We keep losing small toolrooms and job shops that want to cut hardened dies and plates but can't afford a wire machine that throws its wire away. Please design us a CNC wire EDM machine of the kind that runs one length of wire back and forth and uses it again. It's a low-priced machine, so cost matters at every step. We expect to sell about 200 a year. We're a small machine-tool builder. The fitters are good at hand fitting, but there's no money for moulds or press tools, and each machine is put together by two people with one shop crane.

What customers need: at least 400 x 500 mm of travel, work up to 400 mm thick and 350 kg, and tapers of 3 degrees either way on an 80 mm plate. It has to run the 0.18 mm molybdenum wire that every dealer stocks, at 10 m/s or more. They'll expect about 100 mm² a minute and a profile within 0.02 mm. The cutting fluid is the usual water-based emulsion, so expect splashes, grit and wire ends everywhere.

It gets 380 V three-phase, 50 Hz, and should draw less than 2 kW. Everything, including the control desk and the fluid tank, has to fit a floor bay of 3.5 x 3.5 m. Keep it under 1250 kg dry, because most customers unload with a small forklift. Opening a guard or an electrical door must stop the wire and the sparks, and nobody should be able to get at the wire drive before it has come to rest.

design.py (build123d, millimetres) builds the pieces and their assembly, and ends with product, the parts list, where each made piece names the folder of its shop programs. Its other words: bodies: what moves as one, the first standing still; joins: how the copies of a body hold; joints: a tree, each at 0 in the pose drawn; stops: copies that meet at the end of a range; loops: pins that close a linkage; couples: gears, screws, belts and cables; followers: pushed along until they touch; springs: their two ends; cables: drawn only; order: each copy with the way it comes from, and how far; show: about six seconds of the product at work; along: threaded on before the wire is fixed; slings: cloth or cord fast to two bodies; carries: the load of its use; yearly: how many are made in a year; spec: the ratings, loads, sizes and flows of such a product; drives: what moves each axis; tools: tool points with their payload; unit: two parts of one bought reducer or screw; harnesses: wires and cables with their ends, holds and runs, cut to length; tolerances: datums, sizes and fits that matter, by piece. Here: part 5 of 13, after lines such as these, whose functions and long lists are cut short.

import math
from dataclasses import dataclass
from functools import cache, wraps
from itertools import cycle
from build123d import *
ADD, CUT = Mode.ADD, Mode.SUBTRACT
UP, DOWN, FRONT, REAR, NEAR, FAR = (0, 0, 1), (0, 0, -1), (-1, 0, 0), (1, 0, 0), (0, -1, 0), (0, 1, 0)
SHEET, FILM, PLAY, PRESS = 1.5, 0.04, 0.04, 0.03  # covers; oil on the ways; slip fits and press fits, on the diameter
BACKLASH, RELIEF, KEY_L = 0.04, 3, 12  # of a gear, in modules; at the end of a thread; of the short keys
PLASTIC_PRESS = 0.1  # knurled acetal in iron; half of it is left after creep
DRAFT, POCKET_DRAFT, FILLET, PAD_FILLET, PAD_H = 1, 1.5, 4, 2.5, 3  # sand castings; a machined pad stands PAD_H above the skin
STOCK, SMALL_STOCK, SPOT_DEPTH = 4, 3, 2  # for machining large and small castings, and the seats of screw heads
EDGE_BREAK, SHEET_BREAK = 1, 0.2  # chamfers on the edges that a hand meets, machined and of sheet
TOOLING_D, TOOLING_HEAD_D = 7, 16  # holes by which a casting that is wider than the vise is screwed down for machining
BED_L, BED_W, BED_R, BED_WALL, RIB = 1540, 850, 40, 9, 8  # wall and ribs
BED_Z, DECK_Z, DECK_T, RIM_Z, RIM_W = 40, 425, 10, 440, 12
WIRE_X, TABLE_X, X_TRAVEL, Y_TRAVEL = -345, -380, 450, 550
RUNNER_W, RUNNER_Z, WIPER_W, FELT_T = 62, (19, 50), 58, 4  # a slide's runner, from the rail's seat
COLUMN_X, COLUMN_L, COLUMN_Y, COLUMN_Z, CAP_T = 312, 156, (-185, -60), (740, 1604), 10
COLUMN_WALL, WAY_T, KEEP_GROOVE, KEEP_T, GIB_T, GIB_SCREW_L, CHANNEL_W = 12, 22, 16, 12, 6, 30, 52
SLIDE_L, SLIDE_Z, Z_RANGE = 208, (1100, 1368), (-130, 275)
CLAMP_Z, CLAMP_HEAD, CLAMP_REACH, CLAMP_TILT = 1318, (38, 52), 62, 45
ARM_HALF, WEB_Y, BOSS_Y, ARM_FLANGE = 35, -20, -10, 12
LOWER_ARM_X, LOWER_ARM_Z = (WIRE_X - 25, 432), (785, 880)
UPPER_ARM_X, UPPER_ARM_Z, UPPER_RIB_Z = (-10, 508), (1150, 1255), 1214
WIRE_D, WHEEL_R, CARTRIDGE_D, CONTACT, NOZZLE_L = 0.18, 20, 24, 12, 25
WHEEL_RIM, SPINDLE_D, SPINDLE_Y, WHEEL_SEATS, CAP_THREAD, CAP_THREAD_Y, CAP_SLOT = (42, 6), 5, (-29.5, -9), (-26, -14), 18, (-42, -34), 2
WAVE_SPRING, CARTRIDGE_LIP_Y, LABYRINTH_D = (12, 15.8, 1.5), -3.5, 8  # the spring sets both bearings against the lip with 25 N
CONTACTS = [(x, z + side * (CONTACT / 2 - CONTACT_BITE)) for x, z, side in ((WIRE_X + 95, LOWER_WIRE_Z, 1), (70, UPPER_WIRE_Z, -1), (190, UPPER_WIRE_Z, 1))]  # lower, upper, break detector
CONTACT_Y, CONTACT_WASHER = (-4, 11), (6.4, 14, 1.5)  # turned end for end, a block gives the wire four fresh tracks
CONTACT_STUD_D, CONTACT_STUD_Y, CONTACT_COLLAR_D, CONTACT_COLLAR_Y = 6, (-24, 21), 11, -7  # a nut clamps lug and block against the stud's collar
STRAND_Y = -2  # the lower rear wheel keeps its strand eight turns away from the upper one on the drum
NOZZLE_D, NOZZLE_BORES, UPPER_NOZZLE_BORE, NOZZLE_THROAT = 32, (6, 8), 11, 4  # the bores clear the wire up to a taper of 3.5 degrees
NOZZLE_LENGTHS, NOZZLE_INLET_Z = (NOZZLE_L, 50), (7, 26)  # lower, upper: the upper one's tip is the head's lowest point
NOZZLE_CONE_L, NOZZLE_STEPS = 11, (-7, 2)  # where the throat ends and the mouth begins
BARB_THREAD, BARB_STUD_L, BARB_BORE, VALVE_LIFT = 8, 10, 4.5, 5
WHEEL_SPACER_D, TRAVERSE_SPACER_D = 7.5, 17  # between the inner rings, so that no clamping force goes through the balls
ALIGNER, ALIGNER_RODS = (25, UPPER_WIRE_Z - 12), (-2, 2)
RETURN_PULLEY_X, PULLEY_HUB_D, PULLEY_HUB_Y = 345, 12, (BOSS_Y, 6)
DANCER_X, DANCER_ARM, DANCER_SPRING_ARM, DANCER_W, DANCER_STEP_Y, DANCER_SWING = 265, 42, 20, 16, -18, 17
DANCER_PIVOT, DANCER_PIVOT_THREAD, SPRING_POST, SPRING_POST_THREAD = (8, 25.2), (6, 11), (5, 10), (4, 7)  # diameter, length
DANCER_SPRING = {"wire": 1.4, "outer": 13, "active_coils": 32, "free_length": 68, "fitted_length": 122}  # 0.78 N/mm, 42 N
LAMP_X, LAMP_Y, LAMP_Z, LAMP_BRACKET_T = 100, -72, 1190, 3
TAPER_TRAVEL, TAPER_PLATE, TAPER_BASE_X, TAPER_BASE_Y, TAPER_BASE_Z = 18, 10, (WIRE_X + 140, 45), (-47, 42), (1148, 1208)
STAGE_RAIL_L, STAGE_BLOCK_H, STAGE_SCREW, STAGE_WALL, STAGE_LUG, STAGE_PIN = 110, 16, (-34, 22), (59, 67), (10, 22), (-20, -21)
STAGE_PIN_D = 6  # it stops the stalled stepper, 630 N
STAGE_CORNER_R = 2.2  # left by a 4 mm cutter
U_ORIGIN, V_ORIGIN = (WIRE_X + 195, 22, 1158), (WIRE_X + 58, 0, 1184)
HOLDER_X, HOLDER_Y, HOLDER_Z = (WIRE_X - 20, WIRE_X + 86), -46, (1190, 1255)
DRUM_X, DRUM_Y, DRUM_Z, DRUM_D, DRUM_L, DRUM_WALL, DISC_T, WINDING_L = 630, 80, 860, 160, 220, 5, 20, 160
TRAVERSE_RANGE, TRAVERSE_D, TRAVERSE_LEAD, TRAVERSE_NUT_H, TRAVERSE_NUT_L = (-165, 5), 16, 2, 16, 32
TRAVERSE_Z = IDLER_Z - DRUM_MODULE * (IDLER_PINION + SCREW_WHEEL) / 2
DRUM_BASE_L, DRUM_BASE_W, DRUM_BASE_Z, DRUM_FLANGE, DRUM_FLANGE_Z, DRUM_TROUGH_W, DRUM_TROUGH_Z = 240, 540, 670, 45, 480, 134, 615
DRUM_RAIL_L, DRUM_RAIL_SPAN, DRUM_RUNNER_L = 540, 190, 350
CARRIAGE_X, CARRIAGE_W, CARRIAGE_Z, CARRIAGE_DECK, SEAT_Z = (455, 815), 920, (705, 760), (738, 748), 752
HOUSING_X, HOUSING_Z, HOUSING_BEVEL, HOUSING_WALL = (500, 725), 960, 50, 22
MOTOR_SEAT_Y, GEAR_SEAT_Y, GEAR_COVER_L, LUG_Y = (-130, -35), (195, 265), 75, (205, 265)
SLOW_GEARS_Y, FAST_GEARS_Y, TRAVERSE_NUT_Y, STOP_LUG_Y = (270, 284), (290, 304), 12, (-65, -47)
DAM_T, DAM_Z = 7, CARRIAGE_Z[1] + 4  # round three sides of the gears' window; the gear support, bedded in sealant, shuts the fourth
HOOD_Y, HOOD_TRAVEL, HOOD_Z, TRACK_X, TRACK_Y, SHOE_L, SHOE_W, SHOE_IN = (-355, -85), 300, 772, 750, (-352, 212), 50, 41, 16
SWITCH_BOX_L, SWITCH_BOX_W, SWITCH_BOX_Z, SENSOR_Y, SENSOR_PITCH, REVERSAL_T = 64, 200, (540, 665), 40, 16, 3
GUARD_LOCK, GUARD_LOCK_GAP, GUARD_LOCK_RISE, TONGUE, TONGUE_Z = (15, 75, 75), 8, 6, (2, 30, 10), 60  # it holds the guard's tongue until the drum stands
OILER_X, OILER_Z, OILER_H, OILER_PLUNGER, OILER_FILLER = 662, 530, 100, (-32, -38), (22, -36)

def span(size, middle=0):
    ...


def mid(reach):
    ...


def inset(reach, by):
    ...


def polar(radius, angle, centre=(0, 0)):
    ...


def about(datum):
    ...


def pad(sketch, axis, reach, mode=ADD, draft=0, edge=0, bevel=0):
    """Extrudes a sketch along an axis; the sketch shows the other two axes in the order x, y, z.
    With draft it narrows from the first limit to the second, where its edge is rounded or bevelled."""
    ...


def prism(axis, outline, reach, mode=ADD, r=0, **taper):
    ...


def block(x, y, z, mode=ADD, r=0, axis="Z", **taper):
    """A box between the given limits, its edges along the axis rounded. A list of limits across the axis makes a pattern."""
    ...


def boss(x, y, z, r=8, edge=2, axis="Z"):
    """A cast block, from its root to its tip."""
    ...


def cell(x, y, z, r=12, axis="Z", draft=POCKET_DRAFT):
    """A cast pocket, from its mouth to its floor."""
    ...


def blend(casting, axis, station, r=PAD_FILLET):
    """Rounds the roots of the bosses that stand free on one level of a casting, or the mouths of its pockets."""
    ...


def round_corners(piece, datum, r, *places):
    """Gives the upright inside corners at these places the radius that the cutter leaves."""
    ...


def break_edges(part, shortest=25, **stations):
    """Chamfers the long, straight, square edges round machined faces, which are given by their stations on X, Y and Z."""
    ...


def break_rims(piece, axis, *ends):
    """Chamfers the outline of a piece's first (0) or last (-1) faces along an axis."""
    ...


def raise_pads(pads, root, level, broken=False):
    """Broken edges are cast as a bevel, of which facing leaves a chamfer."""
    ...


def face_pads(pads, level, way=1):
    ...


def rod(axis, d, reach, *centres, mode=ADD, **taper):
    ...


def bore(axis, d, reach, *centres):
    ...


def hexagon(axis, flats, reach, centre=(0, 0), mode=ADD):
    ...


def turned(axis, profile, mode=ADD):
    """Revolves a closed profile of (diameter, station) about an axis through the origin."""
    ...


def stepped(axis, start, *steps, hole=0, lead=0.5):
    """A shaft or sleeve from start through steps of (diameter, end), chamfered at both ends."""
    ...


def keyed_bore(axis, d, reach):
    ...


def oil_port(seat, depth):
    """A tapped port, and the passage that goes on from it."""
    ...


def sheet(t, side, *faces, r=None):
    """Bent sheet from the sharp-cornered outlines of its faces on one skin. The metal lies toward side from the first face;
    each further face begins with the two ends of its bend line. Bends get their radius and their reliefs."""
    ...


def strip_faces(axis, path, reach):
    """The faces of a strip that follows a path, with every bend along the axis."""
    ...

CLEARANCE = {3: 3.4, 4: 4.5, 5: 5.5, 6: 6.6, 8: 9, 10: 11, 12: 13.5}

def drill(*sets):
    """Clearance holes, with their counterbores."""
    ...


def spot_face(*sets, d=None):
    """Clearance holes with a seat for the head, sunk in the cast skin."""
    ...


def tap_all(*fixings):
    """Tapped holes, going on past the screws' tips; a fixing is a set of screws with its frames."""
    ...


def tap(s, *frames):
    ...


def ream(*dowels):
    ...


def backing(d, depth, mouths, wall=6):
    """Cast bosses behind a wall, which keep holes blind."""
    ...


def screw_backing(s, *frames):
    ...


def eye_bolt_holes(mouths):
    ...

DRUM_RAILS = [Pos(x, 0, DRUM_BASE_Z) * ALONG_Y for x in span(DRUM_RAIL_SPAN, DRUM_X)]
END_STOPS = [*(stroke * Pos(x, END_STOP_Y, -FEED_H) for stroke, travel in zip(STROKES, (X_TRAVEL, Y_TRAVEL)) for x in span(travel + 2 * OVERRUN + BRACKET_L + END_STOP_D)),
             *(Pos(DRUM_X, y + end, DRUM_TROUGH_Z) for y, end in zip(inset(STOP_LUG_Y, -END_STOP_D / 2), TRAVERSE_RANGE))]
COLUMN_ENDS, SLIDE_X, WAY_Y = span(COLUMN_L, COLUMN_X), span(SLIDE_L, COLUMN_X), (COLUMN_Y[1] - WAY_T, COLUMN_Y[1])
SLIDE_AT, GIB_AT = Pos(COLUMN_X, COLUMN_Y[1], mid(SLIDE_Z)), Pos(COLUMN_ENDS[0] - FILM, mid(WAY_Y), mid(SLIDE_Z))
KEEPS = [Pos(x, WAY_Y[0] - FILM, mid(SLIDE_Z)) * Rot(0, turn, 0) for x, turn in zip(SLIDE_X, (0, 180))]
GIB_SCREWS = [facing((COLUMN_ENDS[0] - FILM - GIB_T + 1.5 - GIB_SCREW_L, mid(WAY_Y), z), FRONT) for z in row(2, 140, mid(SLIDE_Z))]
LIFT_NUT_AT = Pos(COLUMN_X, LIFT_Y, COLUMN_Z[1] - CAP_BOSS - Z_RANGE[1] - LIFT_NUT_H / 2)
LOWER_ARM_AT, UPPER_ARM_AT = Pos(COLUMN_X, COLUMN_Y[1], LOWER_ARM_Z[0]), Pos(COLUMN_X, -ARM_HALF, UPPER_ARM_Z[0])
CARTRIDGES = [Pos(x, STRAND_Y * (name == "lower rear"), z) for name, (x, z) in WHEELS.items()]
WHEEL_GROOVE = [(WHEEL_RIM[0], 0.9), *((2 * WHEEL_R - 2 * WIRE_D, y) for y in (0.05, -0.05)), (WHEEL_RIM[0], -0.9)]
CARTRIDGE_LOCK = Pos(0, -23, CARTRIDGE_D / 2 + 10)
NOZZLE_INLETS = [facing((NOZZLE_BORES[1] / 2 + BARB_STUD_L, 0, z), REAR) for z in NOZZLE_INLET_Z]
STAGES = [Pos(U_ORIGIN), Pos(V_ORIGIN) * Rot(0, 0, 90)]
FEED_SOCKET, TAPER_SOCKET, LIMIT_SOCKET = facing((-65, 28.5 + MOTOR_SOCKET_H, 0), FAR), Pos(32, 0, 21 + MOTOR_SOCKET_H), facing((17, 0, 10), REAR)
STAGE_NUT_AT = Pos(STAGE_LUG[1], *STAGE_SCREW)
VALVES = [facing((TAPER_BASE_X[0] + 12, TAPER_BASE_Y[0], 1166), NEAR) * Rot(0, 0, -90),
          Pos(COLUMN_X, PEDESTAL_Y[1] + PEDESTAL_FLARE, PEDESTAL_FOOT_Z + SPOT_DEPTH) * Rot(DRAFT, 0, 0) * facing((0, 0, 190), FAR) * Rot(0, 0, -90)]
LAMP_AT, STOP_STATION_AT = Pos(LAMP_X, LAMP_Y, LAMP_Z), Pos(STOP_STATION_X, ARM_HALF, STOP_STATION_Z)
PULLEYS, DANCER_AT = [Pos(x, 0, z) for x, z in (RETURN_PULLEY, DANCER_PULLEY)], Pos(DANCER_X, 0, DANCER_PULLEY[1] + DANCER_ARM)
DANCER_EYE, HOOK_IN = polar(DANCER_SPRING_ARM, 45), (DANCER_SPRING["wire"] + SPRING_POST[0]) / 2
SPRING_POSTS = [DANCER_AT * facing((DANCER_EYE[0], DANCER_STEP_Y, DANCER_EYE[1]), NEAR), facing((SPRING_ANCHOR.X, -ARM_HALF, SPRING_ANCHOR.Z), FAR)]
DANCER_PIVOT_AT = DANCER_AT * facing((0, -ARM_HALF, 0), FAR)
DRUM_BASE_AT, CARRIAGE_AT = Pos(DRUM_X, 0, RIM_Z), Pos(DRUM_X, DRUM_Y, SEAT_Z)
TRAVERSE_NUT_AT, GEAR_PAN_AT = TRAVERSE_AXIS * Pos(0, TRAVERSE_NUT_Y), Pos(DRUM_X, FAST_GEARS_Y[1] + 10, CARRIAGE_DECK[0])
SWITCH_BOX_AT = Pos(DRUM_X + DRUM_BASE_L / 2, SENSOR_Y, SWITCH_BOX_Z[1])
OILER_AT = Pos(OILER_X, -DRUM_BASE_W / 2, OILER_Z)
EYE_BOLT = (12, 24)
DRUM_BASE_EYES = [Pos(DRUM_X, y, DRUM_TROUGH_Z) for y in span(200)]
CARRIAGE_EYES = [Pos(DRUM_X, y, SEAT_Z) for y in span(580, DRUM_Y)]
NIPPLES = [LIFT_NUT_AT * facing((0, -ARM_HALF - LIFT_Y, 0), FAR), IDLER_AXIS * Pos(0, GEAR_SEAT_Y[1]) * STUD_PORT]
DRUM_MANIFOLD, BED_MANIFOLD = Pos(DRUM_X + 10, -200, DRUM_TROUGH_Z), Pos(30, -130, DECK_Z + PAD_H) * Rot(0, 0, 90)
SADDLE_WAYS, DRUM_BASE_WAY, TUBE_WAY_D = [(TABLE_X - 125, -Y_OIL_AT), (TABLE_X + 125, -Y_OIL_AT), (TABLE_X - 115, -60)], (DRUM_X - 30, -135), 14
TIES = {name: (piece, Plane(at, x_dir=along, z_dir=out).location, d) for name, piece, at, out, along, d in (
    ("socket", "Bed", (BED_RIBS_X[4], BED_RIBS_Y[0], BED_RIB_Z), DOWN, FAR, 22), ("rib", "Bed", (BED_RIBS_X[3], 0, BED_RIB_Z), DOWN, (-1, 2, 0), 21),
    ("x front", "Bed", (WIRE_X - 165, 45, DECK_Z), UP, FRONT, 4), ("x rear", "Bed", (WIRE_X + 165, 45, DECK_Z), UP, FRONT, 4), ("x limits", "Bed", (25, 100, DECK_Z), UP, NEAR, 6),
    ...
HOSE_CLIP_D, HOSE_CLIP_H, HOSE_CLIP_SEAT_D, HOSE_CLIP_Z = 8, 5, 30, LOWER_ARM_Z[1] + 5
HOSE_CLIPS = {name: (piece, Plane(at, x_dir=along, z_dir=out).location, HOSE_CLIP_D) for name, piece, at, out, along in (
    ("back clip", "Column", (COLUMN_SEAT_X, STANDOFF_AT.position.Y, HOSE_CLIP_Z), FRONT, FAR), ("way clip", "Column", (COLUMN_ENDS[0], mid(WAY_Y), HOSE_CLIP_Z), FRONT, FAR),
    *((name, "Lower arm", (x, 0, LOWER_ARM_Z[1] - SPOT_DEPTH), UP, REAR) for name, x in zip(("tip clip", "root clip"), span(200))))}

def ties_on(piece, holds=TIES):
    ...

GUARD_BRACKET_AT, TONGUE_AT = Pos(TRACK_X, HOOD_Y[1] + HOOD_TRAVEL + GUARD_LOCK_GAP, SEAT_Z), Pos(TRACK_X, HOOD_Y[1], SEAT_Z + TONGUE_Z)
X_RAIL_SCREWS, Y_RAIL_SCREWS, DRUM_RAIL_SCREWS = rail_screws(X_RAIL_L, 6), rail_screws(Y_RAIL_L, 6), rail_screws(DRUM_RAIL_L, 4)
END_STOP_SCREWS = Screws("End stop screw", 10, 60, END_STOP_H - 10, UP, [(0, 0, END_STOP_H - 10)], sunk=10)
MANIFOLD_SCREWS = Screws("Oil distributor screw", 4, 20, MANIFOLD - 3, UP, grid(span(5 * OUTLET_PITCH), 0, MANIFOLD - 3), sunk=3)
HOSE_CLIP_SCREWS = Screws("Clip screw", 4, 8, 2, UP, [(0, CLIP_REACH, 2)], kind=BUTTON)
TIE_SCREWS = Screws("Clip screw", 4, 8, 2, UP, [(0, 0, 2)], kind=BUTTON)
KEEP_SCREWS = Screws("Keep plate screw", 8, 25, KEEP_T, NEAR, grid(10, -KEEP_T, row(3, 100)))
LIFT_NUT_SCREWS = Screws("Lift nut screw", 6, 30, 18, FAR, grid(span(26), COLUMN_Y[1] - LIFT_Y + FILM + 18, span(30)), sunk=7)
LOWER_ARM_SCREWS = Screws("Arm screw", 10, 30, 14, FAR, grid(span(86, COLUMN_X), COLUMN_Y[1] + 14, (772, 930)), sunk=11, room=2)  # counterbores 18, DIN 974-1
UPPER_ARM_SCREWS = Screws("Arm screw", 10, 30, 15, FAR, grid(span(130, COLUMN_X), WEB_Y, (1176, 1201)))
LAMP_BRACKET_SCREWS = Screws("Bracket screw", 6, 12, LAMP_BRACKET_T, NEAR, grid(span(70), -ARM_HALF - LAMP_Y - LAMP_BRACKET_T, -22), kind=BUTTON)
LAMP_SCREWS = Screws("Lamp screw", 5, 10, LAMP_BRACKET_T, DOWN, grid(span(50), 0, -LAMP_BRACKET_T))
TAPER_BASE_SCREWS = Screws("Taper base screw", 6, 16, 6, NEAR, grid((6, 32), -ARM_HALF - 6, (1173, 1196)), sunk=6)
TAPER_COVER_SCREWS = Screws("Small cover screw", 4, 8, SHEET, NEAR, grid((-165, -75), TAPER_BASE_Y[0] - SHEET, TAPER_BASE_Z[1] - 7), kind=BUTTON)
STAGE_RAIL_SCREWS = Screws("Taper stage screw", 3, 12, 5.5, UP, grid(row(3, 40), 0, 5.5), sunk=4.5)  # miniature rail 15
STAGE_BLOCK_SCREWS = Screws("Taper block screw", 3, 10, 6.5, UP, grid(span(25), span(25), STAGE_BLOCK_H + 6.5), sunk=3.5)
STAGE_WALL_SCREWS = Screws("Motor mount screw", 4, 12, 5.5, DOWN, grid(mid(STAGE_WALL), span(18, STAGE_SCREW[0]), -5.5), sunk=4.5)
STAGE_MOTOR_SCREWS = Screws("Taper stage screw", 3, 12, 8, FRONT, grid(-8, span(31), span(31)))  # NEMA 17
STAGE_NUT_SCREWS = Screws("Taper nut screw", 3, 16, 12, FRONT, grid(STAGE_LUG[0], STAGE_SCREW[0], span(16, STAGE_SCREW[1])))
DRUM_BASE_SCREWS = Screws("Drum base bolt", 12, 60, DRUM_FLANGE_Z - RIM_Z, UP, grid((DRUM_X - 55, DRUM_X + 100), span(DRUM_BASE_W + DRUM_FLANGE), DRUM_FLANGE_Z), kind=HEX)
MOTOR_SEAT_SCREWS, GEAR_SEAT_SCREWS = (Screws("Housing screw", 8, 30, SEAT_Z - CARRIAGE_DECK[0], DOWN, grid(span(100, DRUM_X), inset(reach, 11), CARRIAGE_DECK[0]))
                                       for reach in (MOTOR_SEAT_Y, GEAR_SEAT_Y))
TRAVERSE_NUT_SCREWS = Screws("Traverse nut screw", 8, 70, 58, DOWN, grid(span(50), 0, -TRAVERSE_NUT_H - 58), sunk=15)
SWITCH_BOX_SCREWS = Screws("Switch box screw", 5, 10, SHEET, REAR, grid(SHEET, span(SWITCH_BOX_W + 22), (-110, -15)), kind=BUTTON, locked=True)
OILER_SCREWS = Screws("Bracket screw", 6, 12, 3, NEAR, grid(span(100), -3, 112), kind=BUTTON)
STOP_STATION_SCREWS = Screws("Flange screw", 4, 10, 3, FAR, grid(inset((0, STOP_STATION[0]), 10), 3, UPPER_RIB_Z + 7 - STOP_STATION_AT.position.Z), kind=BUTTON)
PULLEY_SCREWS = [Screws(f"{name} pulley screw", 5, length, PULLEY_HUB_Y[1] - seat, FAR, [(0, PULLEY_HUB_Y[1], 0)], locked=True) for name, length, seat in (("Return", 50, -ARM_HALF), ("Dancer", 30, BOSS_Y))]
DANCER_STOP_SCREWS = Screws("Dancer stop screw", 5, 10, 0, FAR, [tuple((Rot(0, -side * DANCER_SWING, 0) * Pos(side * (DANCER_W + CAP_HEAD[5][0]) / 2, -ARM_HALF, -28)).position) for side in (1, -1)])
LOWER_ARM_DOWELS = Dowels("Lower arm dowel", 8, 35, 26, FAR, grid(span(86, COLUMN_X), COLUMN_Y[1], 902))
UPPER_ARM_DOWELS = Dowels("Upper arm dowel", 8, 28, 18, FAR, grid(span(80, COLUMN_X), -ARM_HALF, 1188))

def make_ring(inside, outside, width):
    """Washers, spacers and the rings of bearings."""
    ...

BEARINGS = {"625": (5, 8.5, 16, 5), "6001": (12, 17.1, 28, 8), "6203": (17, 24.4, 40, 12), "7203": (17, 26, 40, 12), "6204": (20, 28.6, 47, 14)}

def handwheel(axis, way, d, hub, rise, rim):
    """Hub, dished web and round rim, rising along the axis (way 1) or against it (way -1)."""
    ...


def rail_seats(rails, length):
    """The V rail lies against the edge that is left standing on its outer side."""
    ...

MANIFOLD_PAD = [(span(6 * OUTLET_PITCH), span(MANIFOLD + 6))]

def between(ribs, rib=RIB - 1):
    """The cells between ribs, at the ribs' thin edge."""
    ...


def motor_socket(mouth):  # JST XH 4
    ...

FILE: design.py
def make_lift_handwheel():
    with BuildPart() as wheel:
        handwheel("Z", 1, 160, 26, 39, 18)
        bore("Z", 38, (0, 60), *(polar(41, a) for a in range(0, 360, 72)))
        keyed_bore("Z", 12, (0, 26))
    return wheel.part


SLIDE_WEB_Y, SLIDE_TOOLING = mid((WAY_Y[1], -ARM_HALF)), [(x, z) for x in span(22, COLUMN_X) for z in span(56, mid(UPPER_ARM_Z))]


@cache
def column_slide_casting():
    """It is machined all over, but for a relief in the middle of each face."""
    faces = SMALL_STOCK - ARM_HALF, WAY_Y[0] - SMALL_STOCK
    with BuildPart() as slide:
        for face, floor in zip(faces, span(-12, SLIDE_WEB_Y)):
            boss(inset(SLIDE_X, -STOCK), (SLIDE_WEB_Y, face), inset(SLIDE_Z, -STOCK), r=4, edge=0, axis="Y")
            cell(span(CHANNEL_W, COLUMN_X), (face, floor), inset(UPPER_ARM_Z, 8), axis="Y")
        cell((COLUMN_ENDS[0] - GIB_T + SMALL_STOCK, COLUMN_ENDS[1] - SMALL_STOCK), (faces[1], WAY_Y[1] - SMALL_STOCK), COLUMN_Z, axis="Y")
    return slide.part


def make_column_slide():
    with BuildPart() as slide, about(SLIDE_AT):
        add(column_slide_casting())
        block(SLIDE_X, (WAY_Y[0] - FILM, -ARM_HALF), SLIDE_Z, Mode.INTERSECT)
        block((COLUMN_ENDS[0] - GIB_T - 0.5, COLUMN_ENDS[1] + FILM), (WAY_Y[0] - 1, WAY_Y[1] + FILM), SLIDE_Z, CUT)
        chamfer([edge for k in (0, -1) for edge in slide.edges().filter_by(Axis.Y).group_by(Axis.X)[k]], EDGE_BREAK)
        break_rims(slide, Axis.Y, 0, -1)
        bore("X", 10, (COLUMN_ENDS[1], SLIDE_X[1]), (mid(WAY_Y), CLAMP_Z))
        with Locations(*GIB_SCREWS):
            bore("Z", 6, (-GIB_SCREW_L, 0))
        with Locations(LIFT_NUT_AT):
            drill(LIFT_NUT_SCREWS)
        bore("Y", TOOLING_D, (WAY_Y[1], -ARM_HALF), *SLIDE_TOOLING)
        tap_all((KEEP_SCREWS, *KEEPS), (UPPER_ARM_SCREWS,), (TIE_SCREWS, *ties_on("Column slide")), (PULLEY_SCREWS[0], PULLEYS[0]), (DANCER_STOP_SCREWS, DANCER_AT))
        for at, (d, length) in ((DANCER_PIVOT_AT, DANCER_PIVOT_THREAD), (SPRING_POSTS[1], SPRING_POST_THREAD)):
            with Locations(at):
                bore("Z", d, (-length - d / 2, 0))
        ream(UPPER_ARM_DOWELS)
        oil_port(NIPPLES[0], -ARM_HALF - COLUMN_Y[1])
    return slide.part


def make_gib():
    with BuildPart() as gib:
        block((-GIB_T, 0), span(WAY_T - 0.5), span(SLIDE_Z[1] - SLIDE_Z[0]))
        with about(GIB_AT), Locations(*GIB_SCREWS):
            bore("Z", 6.2, (-GIB_SCREW_L, 0))  # the screws' tips carry the gib along
    return gib.part


@cache
def make_keep_plate():
    with BuildPart() as plate:
        block((0, (SLIDE_L - COLUMN_L) / 2 + KEEP_GROOVE - 2), (-KEEP_T, 0), span(SLIDE_Z[1] - SLIDE_Z[0]))
        break_rims(plate, Axis.Y, 0, -1)
        drill(KEEP_SCREWS)
    return plate.part


def make_clamp_screw():
    with BuildPart() as screw:
        stepped("X", 0, (7.5, 3), (10, CLAMP_HEAD[0] - RELIEF), (7.8, CLAMP_HEAD[0]), (20, CLAMP_HEAD[1]))
        bore("Y", 8, span(20), (mid(CLAMP_HEAD), 0))
    return screw.part


def make_clamp_lever():
    with BuildPart() as lever:
        stepped("Y", -4, (8, CLAMP_REACH))
    return lever.part


def make_ball_knob():
    with BuildPart() as knob:
        Sphere(16)
        bore("Y", 8, (-16, 0))
    return knob.part


WAVE_SPRING_Y, CAP_FLOOR_Y = WHEEL_SEATS[0] - BEARINGS["625"][3] - WAVE_SPRING[2], 5


def cartridge_seats(*frames):
    with Locations(*frames):
        bore("Y", CARTRIDGE_D, (HOLDER_Y, BOSS_Y + SPOT_DEPTH - STRAND_Y))
        with Locations(CARTRIDGE_LOCK):
            bore("Z", 5, (-12, 0))
            bore("Z", CLEARANCE[6], (0, 60))


def post_seats(*centres):
    bore("Y", 12, (-ARM_HALF, BOSS_Y), *centres)
    bore("Y", 18, (BOSS_Y, BOSS_Y + SPOT_DEPTH), *centres)


LOWER_ARM_PLATE, NOZZLE_PAD_L = (COLUMN_Z[0] + 12, SLIDE_Z[0] + Z_RANGE[0]), 56  # the plate's top stops the slide


@cache
def lower_arm_casting():
    (tip, tail), (bottom, top), (back, front), floor = LOWER_ARM_X, LOWER_ARM_Z, span(2 * (ARM_HALF + STOCK)), BOSS_Y + SPOT_DEPTH
    plate, nose, channel = (LOWER_ARM_PLATE[0], LOWER_ARM_PLATE[1] + STOCK), tip + NOZZLE_PAD_L, inset(LOWER_ARM_Z, ARM_FLANGE - 1)
    with BuildPart() as arm:
        prism("Y", [(tip, top + STOCK + 1), (tip, bottom + 25), (tip + 25, bottom), (tail, bottom), (tail, top - 0.5), (nose + 12, top - 0.5), (nose, top + STOCK + 1)],
              (back, front), r=5, draft=DRAFT)
        for face in (COLUMN_Y[1] - STOCK, -ARM_HALF):
            boss(COLUMN_ENDS, (back, face), plate, r=4, edge=0, axis="Y")
        cell((tip + ARM_FLANGE, tail + 30), (front, floor), channel, r=24, axis="Y")
        cell((COLUMN_ENDS[1] - 10, tail + 30), (front, floor - 1), inset(LOWER_ARM_Z, -30), axis="Y")
        cell((tip + 150, COLUMN_ENDS[1] - 20), (floor, WEB_Y - 4), inset(channel, 6), axis="Y")
        cell(span(CHANNEL_W, COLUMN_X), (COLUMN_Y[1] - STOCK, back - 3), inset(LOWER_ARM_Z, 4), axis="Y")
    return arm.part


def make_lower_arm():
    (tip, tail), top = LOWER_ARM_X, LOWER_ARM_Z[1]
    with BuildPart() as arm, about(LOWER_ARM_AT):
        add(lower_arm_casting())
        block(inset(LOWER_ARM_X, -STOCK), (COLUMN_Y[1], ARM_HALF), (COLUMN_Z[0], LOWER_ARM_PLATE[1]), Mode.INTERSECT)
        block((tip - STOCK, COLUMN_ENDS[0] - 2), (COLUMN_Y[1], -ARM_HALF), LOWER_ARM_PLATE, CUT)  # the collar slides on both sides
        block((tip, tip + 2 * NOZZLE_PAD_L), span(2 * ARM_HALF), (top, top + 2 * STOCK), CUT)
        break_edges(LOWER_ARM_AT * arm.part, Y=span(2 * ARM_HALF), Z=(top, LOWER_ARM_PLATE[1]))
        bore("Z", 12, (top - ARM_FLANGE - 10, top), (WIRE_X, 0))
        post_seats(CONTACTS[0])
        cartridge_seats(*CARTRIDGES[:2])
        drill(LOWER_ARM_SCREWS)
        with Locations(TIES["arm top"][1]):
            bore("Z", 20, (0, SPOT_DEPTH))
        with Locations(*ties_on("Lower arm", HOSE_CLIPS)):
            bore("Z", HOSE_CLIP_SEAT_D, (0, SPOT_DEPTH))
        tap_all((TIE_SCREWS, *ties_on("Lower arm")), (HOSE_CLIP_SCREWS, *ties_on("Lower arm", HOSE_CLIPS)))
        ream(LOWER_ARM_DOWELS)
    return arm.part


DETECTOR_LUG = [(24, 0), (10, 12), (-10, 12), (-24, 0)]


@cache
def upper_arm_casting():
    (tip, tail), (bottom, top), floor, rib = UPPER_ARM_X, UPPER_ARM_Z, BOSS_Y + SPOT_DEPTH, UPPER_RIB_Z + ARM_FLANGE
    with BuildPart() as arm:
        prism("Y", [(tip, top), (tip, bottom + 12), (SLIDE_X[0], bottom), (SLIDE_X[1] + 8, bottom), (SLIDE_X[1] + 8, bottom + 25), (tail - 55, bottom + 25),
                    (tail - 55, top - 48), (tail, top - 48), (tail, top), *((CONTACTS[2][0] + x, top + z) for x, z in DETECTOR_LUG)], (-ARM_HALF - STOCK, floor), r=4, draft=DRAFT, edge=2)
        prism("Y", [(tip + 1, rib), (tip + 1, bottom + 13), (SLIDE_X[0], bottom + 1), (COLUMN_ENDS[1] + 14, bottom + 1), (COLUMN_ENDS[1] + 14, rib)], (floor - 3, ARM_HALF), r=5, draft=DRAFT, edge=2)
        prism("Y", [(tip + 12, UPPER_RIB_Z + 2), (tip + 12, bottom + 23), (SLIDE_X[0], bottom + 11), (COLUMN_ENDS[1] + 3, bottom + 11), (COLUMN_ENDS[1] + 3, UPPER_RIB_Z + 2)],
              (ARM_HALF, WEB_Y + SPOT_DEPTH), CUT, r=8, draft=POCKET_DRAFT, edge=PAD_FILLET)
        blend(arm, "Y", ARM_HALF)
    return arm.part


def make_upper_arm():
    with BuildPart() as arm, about(UPPER_ARM_AT):
        add(upper_arm_casting())
        block(inset(UPPER_ARM_X, -STOCK), (-ARM_HALF - STOCK, -ARM_HALF), SLIDE_Z, CUT)
        break_rims(arm, Axis.Y, 0)
        post_seats(*CONTACTS[1:], ALIGNER)
        cartridge_seats(CARTRIDGES[3])
        spot_face(UPPER_ARM_SCREWS)
        tap_all((TAPER_BASE_SCREWS,), (LAMP_BRACKET_SCREWS, LAMP_AT), (STOP_STATION_SCREWS, STOP_STATION_AT), (TIE_SCREWS, *ties_on("Upper arm")))
        ream(UPPER_ARM_DOWELS)
    return arm.part


@cache
def make_guide_wheel():
    rim, half, shoulder = WHEEL_RIM[0], WHEEL_RIM[1] / 2, SPINDLE_Y[1]
    with BuildPart() as wheel:
        turned("Y", [(0, half), (rim, half), *WHEEL_GROOVE, (rim, -half), (WHEEL_SPACER_D, -half), (WHEEL_SPACER_D, shoulder), (SPINDLE_D, shoulder), (SPINDLE_D, SPINDLE_Y[0]), (4, SPINDLE_Y[0]),
                     (4, -34.5), (3, -35), (0, -35)])
    return wheel.part


@cache
def make_wheel_cartridge():
    """Its lip and the wheel's spindle and face make a labyrinth"""
    with BuildPart() as cartridge:
        stepped("Y", CAP_THREAD_Y[0], (CARTRIDGE_D - PLAY, CARTRIDGE_LIP_Y), hole=LABYRINTH_D)
        bore("Y", 13, (CAP_THREAD_Y[0], SPINDLE_Y[1] + 1))  # the lip touches the outer ring only
        bore("Y", 16, (CAP_THREAD_Y[0], SPINDLE_Y[1]))  # housing seat for both 625
        bore("Y", CAP_THREAD, CAP_THREAD_Y)  # M18 x 1
    return cartridge.part


@cache
def make_wheel_spacer():
    return make_ring(SPINDLE_D + 0.1, WHEEL_SPACER_D, WHEEL_SEATS[1] - WHEEL_SEATS[0])


@cache
def make_cartridge_cap():
    with BuildPart() as cap:
        stepped("Y", -4, (23, 0), (CAP_THREAD - 1.4, 2), (CAP_THREAD, 6), (WAVE_SPRING[1], WAVE_SPRING_Y - CAP_THREAD_Y[0]))
        bore("Y", WAVE_SPRING[0], (CAP_FLOOR_Y, WAVE_SPRING_Y - CAP_THREAD_Y[0]))  # clears the spindle's nut
        block(span(CAP_SLOT), (-4, CAP_SLOT - 4), span(24), CUT)
    return cap.part


@cache
def make_contact_post():
    with BuildPart() as post:
        stepped("Y", -30, (12 + PLASTIC_PRESS, BOSS_Y), (16, CONTACT_COLLAR_Y))
        bore("Y", CONTACT_STUD_D, (CONTACT_STUD_Y[0] - 1, CONTACT_COLLAR_Y))
    return post.part


@cache
def make_contact_stud():
    """Its knurled shank is pressed into the post, which only insulates."""
    root, tip = CONTACT_STUD_Y
    with BuildPart() as stud:
        stepped("Y", root, (CONTACT_STUD_D + PLASTIC_PRESS, CONTACT_COLLAR_Y), (CONTACT_COLLAR_D, CONTACT_Y[0]), (CONTACT_STUD_D, tip))
    return stud.part


@cache
def make_contact_block():
    with BuildPart() as contact:
        block(span(CONTACT), CONTACT_Y, span(CONTACT), r=2, axis="Y")
        bore("Y", CONTACT_STUD_D + 0.2, CONTACT_Y)
    return contact.part


def make_aligner_post():
    with BuildPart() as post:
        stepped("Y", -30, (12 + PLASTIC_PRESS, BOSS_Y), (16, 9))
        bore("Z", 2.95, (-4, 8), *((0, y) for y in ALIGNER_RODS))
    return post.part


@cache
def make_pin(d, length):
    with BuildPart() as pin:
        stepped("Z", 0, (d, length), lead=0.1 * d)
    return pin.part


def nozzle(length, mouth, inlet):
    """The throat toward the wheel is narrow, so that the coolant leaves by the mouth."""
    entry, (throat, step) = NOZZLE_BORES[0], NOZZLE_STEPS
    with BuildPart() as body:
        turned("Z", [(NOZZLE_THROAT, -10), (11, -10), (12, -9.5), (12, -RELIEF), (9.6, -RELIEF), (9.6, 0), (NOZZLE_D, 0), (NOZZLE_D, length - NOZZLE_CONE_L), (mouth + 5, length), (mouth, length),
                     (mouth, step), (entry, step), (entry, throat), (NOZZLE_THROAT, throat)])
        with Locations(inlet):
            block(span(20), span(16), (0, 3), CUT)
            bore("Z", BARB_THREAD, (-BARB_STUD_L, 0))
            bore("Z", 6.8, (-inlet.position.X, 0))
    return body.part


def make_nozzle():
    return nozzle(NOZZLE_LENGTHS[0], NOZZLE_BORES[1], NOZZLE_INLETS[0])


def make_upper_nozzle():
    return nozzle(NOZZLE_LENGTHS[1], UPPER_NOZZLE_BORE, NOZZLE_INLETS[1])


@cache
def make_hose_barb():
    with BuildPart() as barb:
        stepped("Z", -BARB_STUD_L, (BARB_THREAD, 0), (6, 14))
        hexagon("Z", 11, (0, 3))
        bore("Z", BARB_BORE, (-BARB_STUD_L, 14))
    return barb.part


@cache
def make_flow_valve():
    with BuildPart() as valve:
        stepped("Z", -10, (8, 0), (20, 24), (12, 30))
        rod("Y", 10, span(28), (0, 12))
        rod("Y", 6, span(50), (0, 12))
        bore("Y", 4, span(50), (0, 12))
        bore("Z", 6, (9, 30))
    return valve.part


@cache
def make_flow_valve_knob():
    with BuildPart() as knob:
        stepped("Z", 14, (6, 36), (40, 44), lead=1)
        bore("Z", 8, (36, 44), *(polar(12, a) for a in range(0, 360, 72)))
    return knob.part


def make_dancer_lever():
    with BuildSketch() as pulley_arm:
        SlotCenterPoint((0, -DANCER_ARM / 2), (0, 0), DANCER_W)
    with BuildSketch() as both_arms:
        add(pulley_arm.sketch)
        SlotCenterPoint(Vector(DANCER_EYE) / 2, DANCER_EYE, DANCER_W)
        fillet(both_arms.vertices().sort_by_distance((DANCER_W / 2, -3))[0], 6)
    with BuildPart() as lever:
        pad(pulley_arm.sketch, "Y", (0.1 - ARM_HALF, DANCER_STEP_Y))
        pad(both_arms.sketch, "Y", (DANCER_STEP_Y, BOSS_Y))
        bore("Y", DANCER_PIVOT[0], (-ARM_HALF, BOSS_Y))
        bore("Y", SPRING_POST_THREAD[0], (DANCER_STEP_Y, BOSS_Y), DANCER_EYE)
        tap(PULLEY_SCREWS[1], Pos(0, 0, -DANCER_ARM))
    return lever.part


def shoulder_screw(shoulder, stud, head, key):
    """Shoulder, stud and head are each a diameter and a length."""
    top = shoulder[1] + head[1]
    with BuildPart() as screw:
        stepped("Z", -stud[1], (stud[0], 0), (shoulder[0] - PLAY, shoulder[1]), (head[0], top))
        hexagon("Z", key, (top - 0.6 * head[1], top), mode=CUT)
    return screw.part


def make_dancer_pivot():
    return shoulder_screw(DANCER_PIVOT, DANCER_PIVOT_THREAD, (13, 5.5), 4)


@cache
def make_spring_post():
    return shoulder_screw(SPRING_POST, SPRING_POST_THREAD, (9, 4), 2.5)


def make_dancer_spring():
    outer, length = DANCER_SPRING["outer"], DANCER_SPRING["fitted_length"]
    with BuildPart() as spring:
        stepped("Z", 0, (outer, length), hole=outer - 2 * DANCER_SPRING["wire"], lead=0)
        for end in (0, length):
            block(span(9.4), span(outer), span(17, end), CUT)
    return spring.part


@cache
def make_pulley_hub():
    with BuildPart() as hub:
        stepped("Y", PULLEY_HUB_Y[0], (PULLEY_HUB_D, PULLEY_HUB_Y[1]), hole=5.1)
    return hub.part


@cache
def make_pulley():
    rim, half = WHEEL_RIM[0], 5
    with BuildPart() as pulley:
        turned("Y", [(PULLEY_HUB_D + 0.1, half), (rim, half), *WHEEL_GROOVE, (rim, -half), (PULLEY_HUB_D + 0.1, -half)])
    return pulley.part


def make_lamp_bracket():
    wall = -ARM_HALF - LAMP_Y
    with BuildPart() as bracket:
        sheet(LAMP_BRACKET_T, DOWN, *strip_faces("X", [(-29, 0), (wall, 0), (wall, -32)], span(104)))
        drill(LAMP_BRACKET_SCREWS, LAMP_SCREWS)
    return bracket.part


def make_work_lamp():
    neck = [(-26, -13, 20), (-25, -16, 115), (-8, -62, 180), (-30, -66, 240), (-88, -1, 256)]  # it bows out only above the splash guard
    aim = Vector(-0.52, 0.85, -0.05).normalized()
    with BuildPart() as lamp:
        block((-42, 48), span(56), (0, 10), r=12)
        rod("Z", 26, (10, 24), neck[0][:2])
        rod("Y", 56, span(48), (19, 32))  # switch housing
        with BuildLine() as path:
            Spline(*neck, tangents=(UP, aim))
        with BuildSketch(Plane(neck[0])):
            Circle(9)
        sweep(path=path.line)
        with Locations(Plane(neck[-1], z_dir=aim).location):
            turned("Z", [(0, -4), (30, -4), (52, 12), (56, 45), (84, 75), (86, 115), (78, 115), (78, 110), (0, 110)])
        tap(LAMP_SCREWS)
    return lamp.part


# ---------------------------------------------------------------- taper head

def stage_floor(stage):
    """The holes that a stage needs in the piece that it stands on."""
    tap(STAGE_RAIL_SCREWS, stage)
    with Locations(stage):
        drill(STAGE_WALL_SCREWS)
        bore("Z", STAGE_PIN_D - PRESS, (-TAPER_PLATE, 0), STAGE_PIN)


def stage_lug(stage):
    """The nut's lug on the piece that a stage moves."""
    with Locations(stage):
        block(STAGE_LUG, span(28, STAGE_SCREW[0]), span(28, STAGE_SCREW[1]))
        block((STAGE_LUG[1], STAGE_WALL[0]), span(26, STAGE_SCREW[0]), span(28, STAGE_SCREW[1]), CUT)


def stage_holes(stage):
    """The nut's seat, the stop slot and the screw holes of the piece that a stage moves."""
    with Locations(stage):
        bore("X", 10.5, inset(STAGE_LUG, -STAGE_CORNER_R), STAGE_SCREW)
        block(span(2 * TAPER_TRAVEL + STAGE_PIN_D, STAGE_PIN[0]), span(STAGE_PIN_D + 2, STAGE_PIN[1]), (STAGE_BLOCK_H, STAGE_BLOCK_H + 6), CUT, r=2)
        drill(STAGE_BLOCK_SCREWS, STAGE_NUT_SCREWS)


def make_taper_base():
    with BuildPart() as base, about(STAGES[0]):
        block((TAPER_BASE_X[0], UPPER_ARM_X[0] - 1), TAPER_BASE_Y, (TAPER_BASE_Z[0], U_ORIGIN[2]))
        block(TAPER_BASE_X, (TAPER_BASE_Y[0], -ARM_HALF), TAPER_BASE_Z)
        round_corners(base, STAGES[0], 11, (UPPER_ARM_X[0] - 1, -ARM_HALF, TAPER_BASE_Z[0] + 1))
        with Locations(VALVES[0]):
            bore("Z", 8, (-12, 0))
        stage_floor(STAGES[0])
        drill(TAPER_BASE_SCREWS)
        tap(TAPER_COVER_SCREWS)
    return base.part


def make_taper_cover():
    (near, far), top = TAPER_BASE_Y, UPPER_ARM_Z[1] - SHEET
    with BuildPart() as cover, about(STAGES[0]):
        sheet(SHEET, NEAR, *strip_faces("X", [(near, TAPER_BASE_Z[1] - 14), (near, top), (far, top), (far, top - 20)], (TAPER_BASE_X[0], UPPER_ARM_X[0] - 2)))
        block(span(150, UPPER_ARM_X[0]), span(6, near), (TAPER_BASE_Z[1] + 3, top - 13), CUT, r=8, axis="Y")  # way in for the motors' cables
        drill(TAPER_COVER_SCREWS)
    return cover.part


def make_u_slide():
    heights, (ux, uy, _), vx = (V_ORIGIN[2] - TAPER_PLATE, V_ORIGIN[2]), U_ORIGIN, V_ORIGIN[0]
    with BuildPart() as slide, about(STAGES[0]):
        prism("Z", [(vx - 18, -58), (vx + 57, -58), (vx + 57, uy - 28), (ux + 30, uy - 28), (ux + 30, uy + 18), (vx + 57, uy + 18), (vx + 57, 70), (vx - 18, 70)], heights, r=4)
        stage_lug(STAGES[0])
        round_corners(slide, STAGES[0], STAGE_CORNER_R, (ux + STAGE_LUG[0], uy - 28, mid(heights)), (ux + STAGE_LUG[1], uy + STAGE_SCREW[0] + 13, mid(heights)))
        stage_holes(STAGES[0])
        stage_floor(STAGES[1])
    return slide.part


def make_wheel_holder():
    """The V slide, which insulates the upper front wheel and nozzle."""
    (front, back), (bottom, top), seat, nose = HOLDER_X, HOLDER_Z, V_ORIGIN[2] + STAGE_BLOCK_H, V_ORIGIN[0] - 20
    with BuildPart() as holder, about(Pos(V_ORIGIN)):
        block((nose, back), (HOLDER_Y, 30), (seat, seat + TAPER_PLATE))
        block(HOLDER_X, (HOLDER_Y, -17), (seat, top))
        block((front, nose), (HOLDER_Y, BOSS_Y), (bottom, top))
        block((front, nose), (HOLDER_Y, 16), (bottom, bottom + 12))
        block((front, front + 8), (HOLDER_Y, 16), (bottom, top))
        round_corners(holder, Pos(V_ORIGIN), 6.5, (front + 8, BOSS_Y, top - 1), (nose, -17, top - 1), (nose, BOSS_Y, seat + 5))
        bore("Z", 12, (bottom, bottom + 12), (WIRE_X, 0))
        cartridge_seats(CARTRIDGES[2])
        stage_lug(STAGES[1])
        round_corners(holder, Pos(V_ORIGIN), STAGE_CORNER_R, (back, STAGE_LUG[0], seat + 5), (V_ORIGIN[0] - STAGE_SCREW[0] - 13, STAGE_LUG[1], seat + 5), (nose, 16, seat + 1))
        stage_holes(STAGES[1])
    return holder.part


@cache
def make_taper_rail():
    with BuildPart() as rail:
        block(span(STAGE_RAIL_L), span(15), (0, 10))
        block(span(STAGE_RAIL_L), [span(3, y) for y in span(15)], (5.5, 8), CUT)
        drill(STAGE_RAIL_SCREWS)
    return rail.part


@cache
def make_taper_block():
    with BuildPart() as carriage:
        block(span(59), span(32), (4, STAGE_BLOCK_H))
        block(span(59), span(15.1), (4, 10.05), CUT)
        block(span(59), [span(2.9, y) for y in span(15)], (5.55, 7.95))
        tap(STAGE_BLOCK_SCREWS)
    return carriage.part

@cache
def make_taper_motor_plate():
    with BuildPart() as plate, about(Pos(STAGE_WALL[1], *STAGE_SCREW)):
        block(STAGE_WALL, span(42, STAGE_SCREW[0]), (0, 2 * STAGE_SCREW[1]))
        bore("X", 22.2, STAGE_WALL, STAGE_SCREW)  # NEMA 17 mount
        with Locations((STAGE_WALL[1], *STAGE_SCREW)):
            drill(STAGE_MOTOR_SCREWS)
        tap(STAGE_WALL_SCREWS)
    return plate.part


@cache
def make_taper_stepper():
    with BuildPart() as motor:
        block((0, 40), span(42), span(42))
        chamfer(motor.edges().filter_by(Axis.X), 3)
        rod("X", 22, (-2, 0))
        bore("X", 8.1, (-2, 30))
        motor_socket(TAPER_SOCKET)
        tap(STAGE_MOTOR_SCREWS)
    return motor.part


@cache
def make_taper_screw():
    with BuildPart() as screw:
        stepped("X", -80, (8, 29.9))
    return screw.part


@cache
def make_taper_nut():
    with BuildPart() as nut:
        stepped("X", -11, (10.2, 0), (22, 4), (11, 16), hole=8.1)  # behind the flange, the sprung half that takes up the backlash
        with about(STAGE_NUT_AT):
            tap(STAGE_NUT_SCREWS)
    return nut.part


# ---------------------------------------------------------------- drum unit

DRUM_BASE_PADS = [(span(34, DRUM_X), span(30, at.position.Y)) for at in (*END_STOPS[4:], *DRUM_BASE_EYES)]
NUT_PAD = [(span(74, DRUM_X), span(40, TRAVERSE_NUT_Y))]
HAND_HOLE = span(110, SENSOR_Y - 20), span(84, SWITCH_BOX_Z[0] + 48)  # behind the switch box, for its cable and to reach the traverse nut's screws


@cache
def drum_base_casting():
    (front, back), y, sole, top, floor = span(DRUM_BASE_L, DRUM_X), span(DRUM_BASE_W), RIM_Z - STOCK, DRUM_BASE_Z + STOCK, DRUM_TROUGH_Z - PAD_H
    trough = span(DRUM_TROUGH_W + 3, DRUM_X)
    with BuildPart() as base:
        boss((front - 13, back + 6), inset(y, -7), (sole, top), r=9, edge=3)
        boss((front + 40, back + SMALL_STOCK), inset(y, -DRUM_FLANGE), (sole, DRUM_FLANGE_Z + SPOT_DEPTH), r=10, edge=3)
        cell(trough, (y[0] + 6, y[1] + 40), (top, floor), draft=DRAFT)
        cell(inset(trough, 14), (y[0] - 40, y[0] + 40), (top, DRUM_BASE_Z - 12))
        raise_pads(NUT_PAD, floor, TRAVERSE_Z - TRAVERSE_NUT_H)
        raise_pads(DRUM_BASE_PADS[1:], floor, DRUM_TROUGH_Z)
        blend(base, "Z", floor)
        raise_pads(DRUM_BASE_PADS[:1], floor, DRUM_TROUGH_Z)
        with Locations(DRUM_MANIFOLD):
            raise_pads(MANIFOLD_PAD, -PAD_H, 0)
        # Cored from below
        bays = between((y[0] + 2, *(eye.position.Y for eye in DRUM_BASE_EYES), y[1] - 2))
        cell((front - 5, back - RIB + 1), bays, (sole, floor - DECK_T), draft=DRAFT)
        cell([(front + 4, trough[0] - RIB), (trough[1] + RIB, back - 15)], [inset(bay, 9) for bay in bays], (floor - DECK_T, DRUM_BASE_Z - 22), draft=DRAFT)
        screw_backing(END_STOP_SCREWS, *END_STOPS[4:])
        backing(*EYE_BOLT, DRUM_BASE_EYES)
    return base.part


def make_drum_base():
    back, y = DRUM_X + DRUM_BASE_L / 2, span(DRUM_BASE_W)
    with BuildPart() as base, about(DRUM_BASE_AT):
        add(drum_base_casting())
        block((CARRIAGE_X[0], back), span(BED_W), (RIM_Z, CARRIAGE_Z[0]), Mode.INTERSECT)
        block(CARRIAGE_X, (y[0] - 10, y[0]), (OILER_Z + 58, CARRIAGE_Z[0]), CUT)  # the oiler's seat
        break_edges(DRUM_BASE_AT * base.part, X=[back], Z=[OILER_Z + 58])
        rail_seats(DRUM_RAILS, DRUM_RAIL_L)
        face_pads(NUT_PAD, TRAVERSE_Z - TRAVERSE_NUT_H)
        face_pads(DRUM_BASE_PADS, DRUM_TROUGH_Z)
        with Locations(DRUM_MANIFOLD):
            face_pads(MANIFOLD_PAD, 0)
        eye_bolt_holes(DRUM_BASE_EYES)
        bore("Z", TUBE_WAY_D, (DRUM_TROUGH_Z - 20, DRUM_TROUGH_Z), DRUM_BASE_WAY)
        block((back - 20, back), *HAND_HOLE, CUT, r=12, axis="X")
        spot_face(DRUM_BASE_SCREWS)
        with Locations(TRAVERSE_NUT_AT):
            drill(TRAVERSE_NUT_SCREWS)
        tap_all((DRUM_RAIL_SCREWS, *DRUM_RAILS), (END_STOP_SCREWS, *END_STOPS[4:]), (SWITCH_BOX_SCREWS, SWITCH_BOX_AT), (OILER_SCREWS, OILER_AT), (MANIFOLD_SCREWS, DRUM_MANIFOLD))
    return base.part


CARRIAGE_PADS = [(HOUSING_X, MOTOR_SEAT_Y), (HOUSING_X, (GEAR_SEAT_Y[0], GEAR_SEAT_Y[1] + GEAR_COVER_L)), (span(20, TRACK_X), (TRACK_Y[0], GUARD_BRACKET_AT.position.Y + GUARD_LOCK[1])),
                 *((span(32, DRUM_X), span(32, at.position.Y)) for at in CARRIAGE_EYES)]
GEAR_WINDOW = span(146, DRUM_X), (SLOW_GEARS_Y[0] - 3, FAST_GEARS_Y[1] + 10)
DAM_ROOM = GEAR_WINDOW[0], (GEAR_SEAT_Y[1] - 22, GEAR_WINDOW[1][1] + 11)  # it takes in the idler's grease nipple
DAM = inset(DAM_ROOM[0], -DAM_T), (GEAR_SEAT_Y[1] + 0.2, DAM_ROOM[1][1] + DAM_T)
REVERSAL_LEDGE = [((CARRIAGE_X[1] - 46, CARRIAGE_X[1] - 20), span(420, SENSOR_Y + WINDING_L / 2))]


@cache
def drum_carriage_casting():
    y, (under, deck) = span(CARRIAGE_W, DRUM_Y), CARRIAGE_DECK
    with BuildPart() as carriage:
        for rim, floor in zip(CARRIAGE_Z, CARRIAGE_DECK):
            boss(CARRIAGE_X, y, (mid(CARRIAGE_DECK), rim), r=12, edge=3)
            cell(inset(CARRIAGE_X, RIB), inset(y, RIB), (rim, floor), r=6)  # the upper one is a drip tray
            blend(carriage, "Z", rim)
        raise_pads(CARRIAGE_PADS, deck, SEAT_Z, broken=True)
        blend(carriage, "Z", deck)
        boss(*(inset(reach, -SMALL_STOCK) for reach in DAM), (SEAT_Z, DAM_Z), r=4, edge=1)
        # Underneath: runners, the lugs for the screw and the end stops, and the ledge for the reversal plates
        boss([span(RUNNER_W - 2, at) for at in span(DRUM_RAIL_SPAN, DRUM_X)], span(DRUM_RUNNER_L, DRUM_Y), (under, DRUM_BASE_Z + RUNNER_Z[0] - STOCK), r=3, edge=0)
        boss(span(48, DRUM_X), inset(LUG_Y, -STOCK), (under, TRAVERSE_Z - 24), r=4)
        boss(span(46, DRUM_X), inset(STOP_LUG_Y, -STOCK - 1), (under, DRUM_TROUGH_Z + 30), r=4)
        raise_pads(REVERSAL_LEDGE, under, CARRIAGE_Z[0], broken=True)
        blend(carriage, "Z", under)
        rod("Z", 21, (under, under - SPOT_DEPTH), *(place[:2] for s in (MOTOR_SEAT_SCREWS, GEAR_SEAT_SCREWS) for place in s.places), draft=15)
        backing(*EYE_BOLT, CARRIAGE_EYES, wall=10)
    return carriage.part
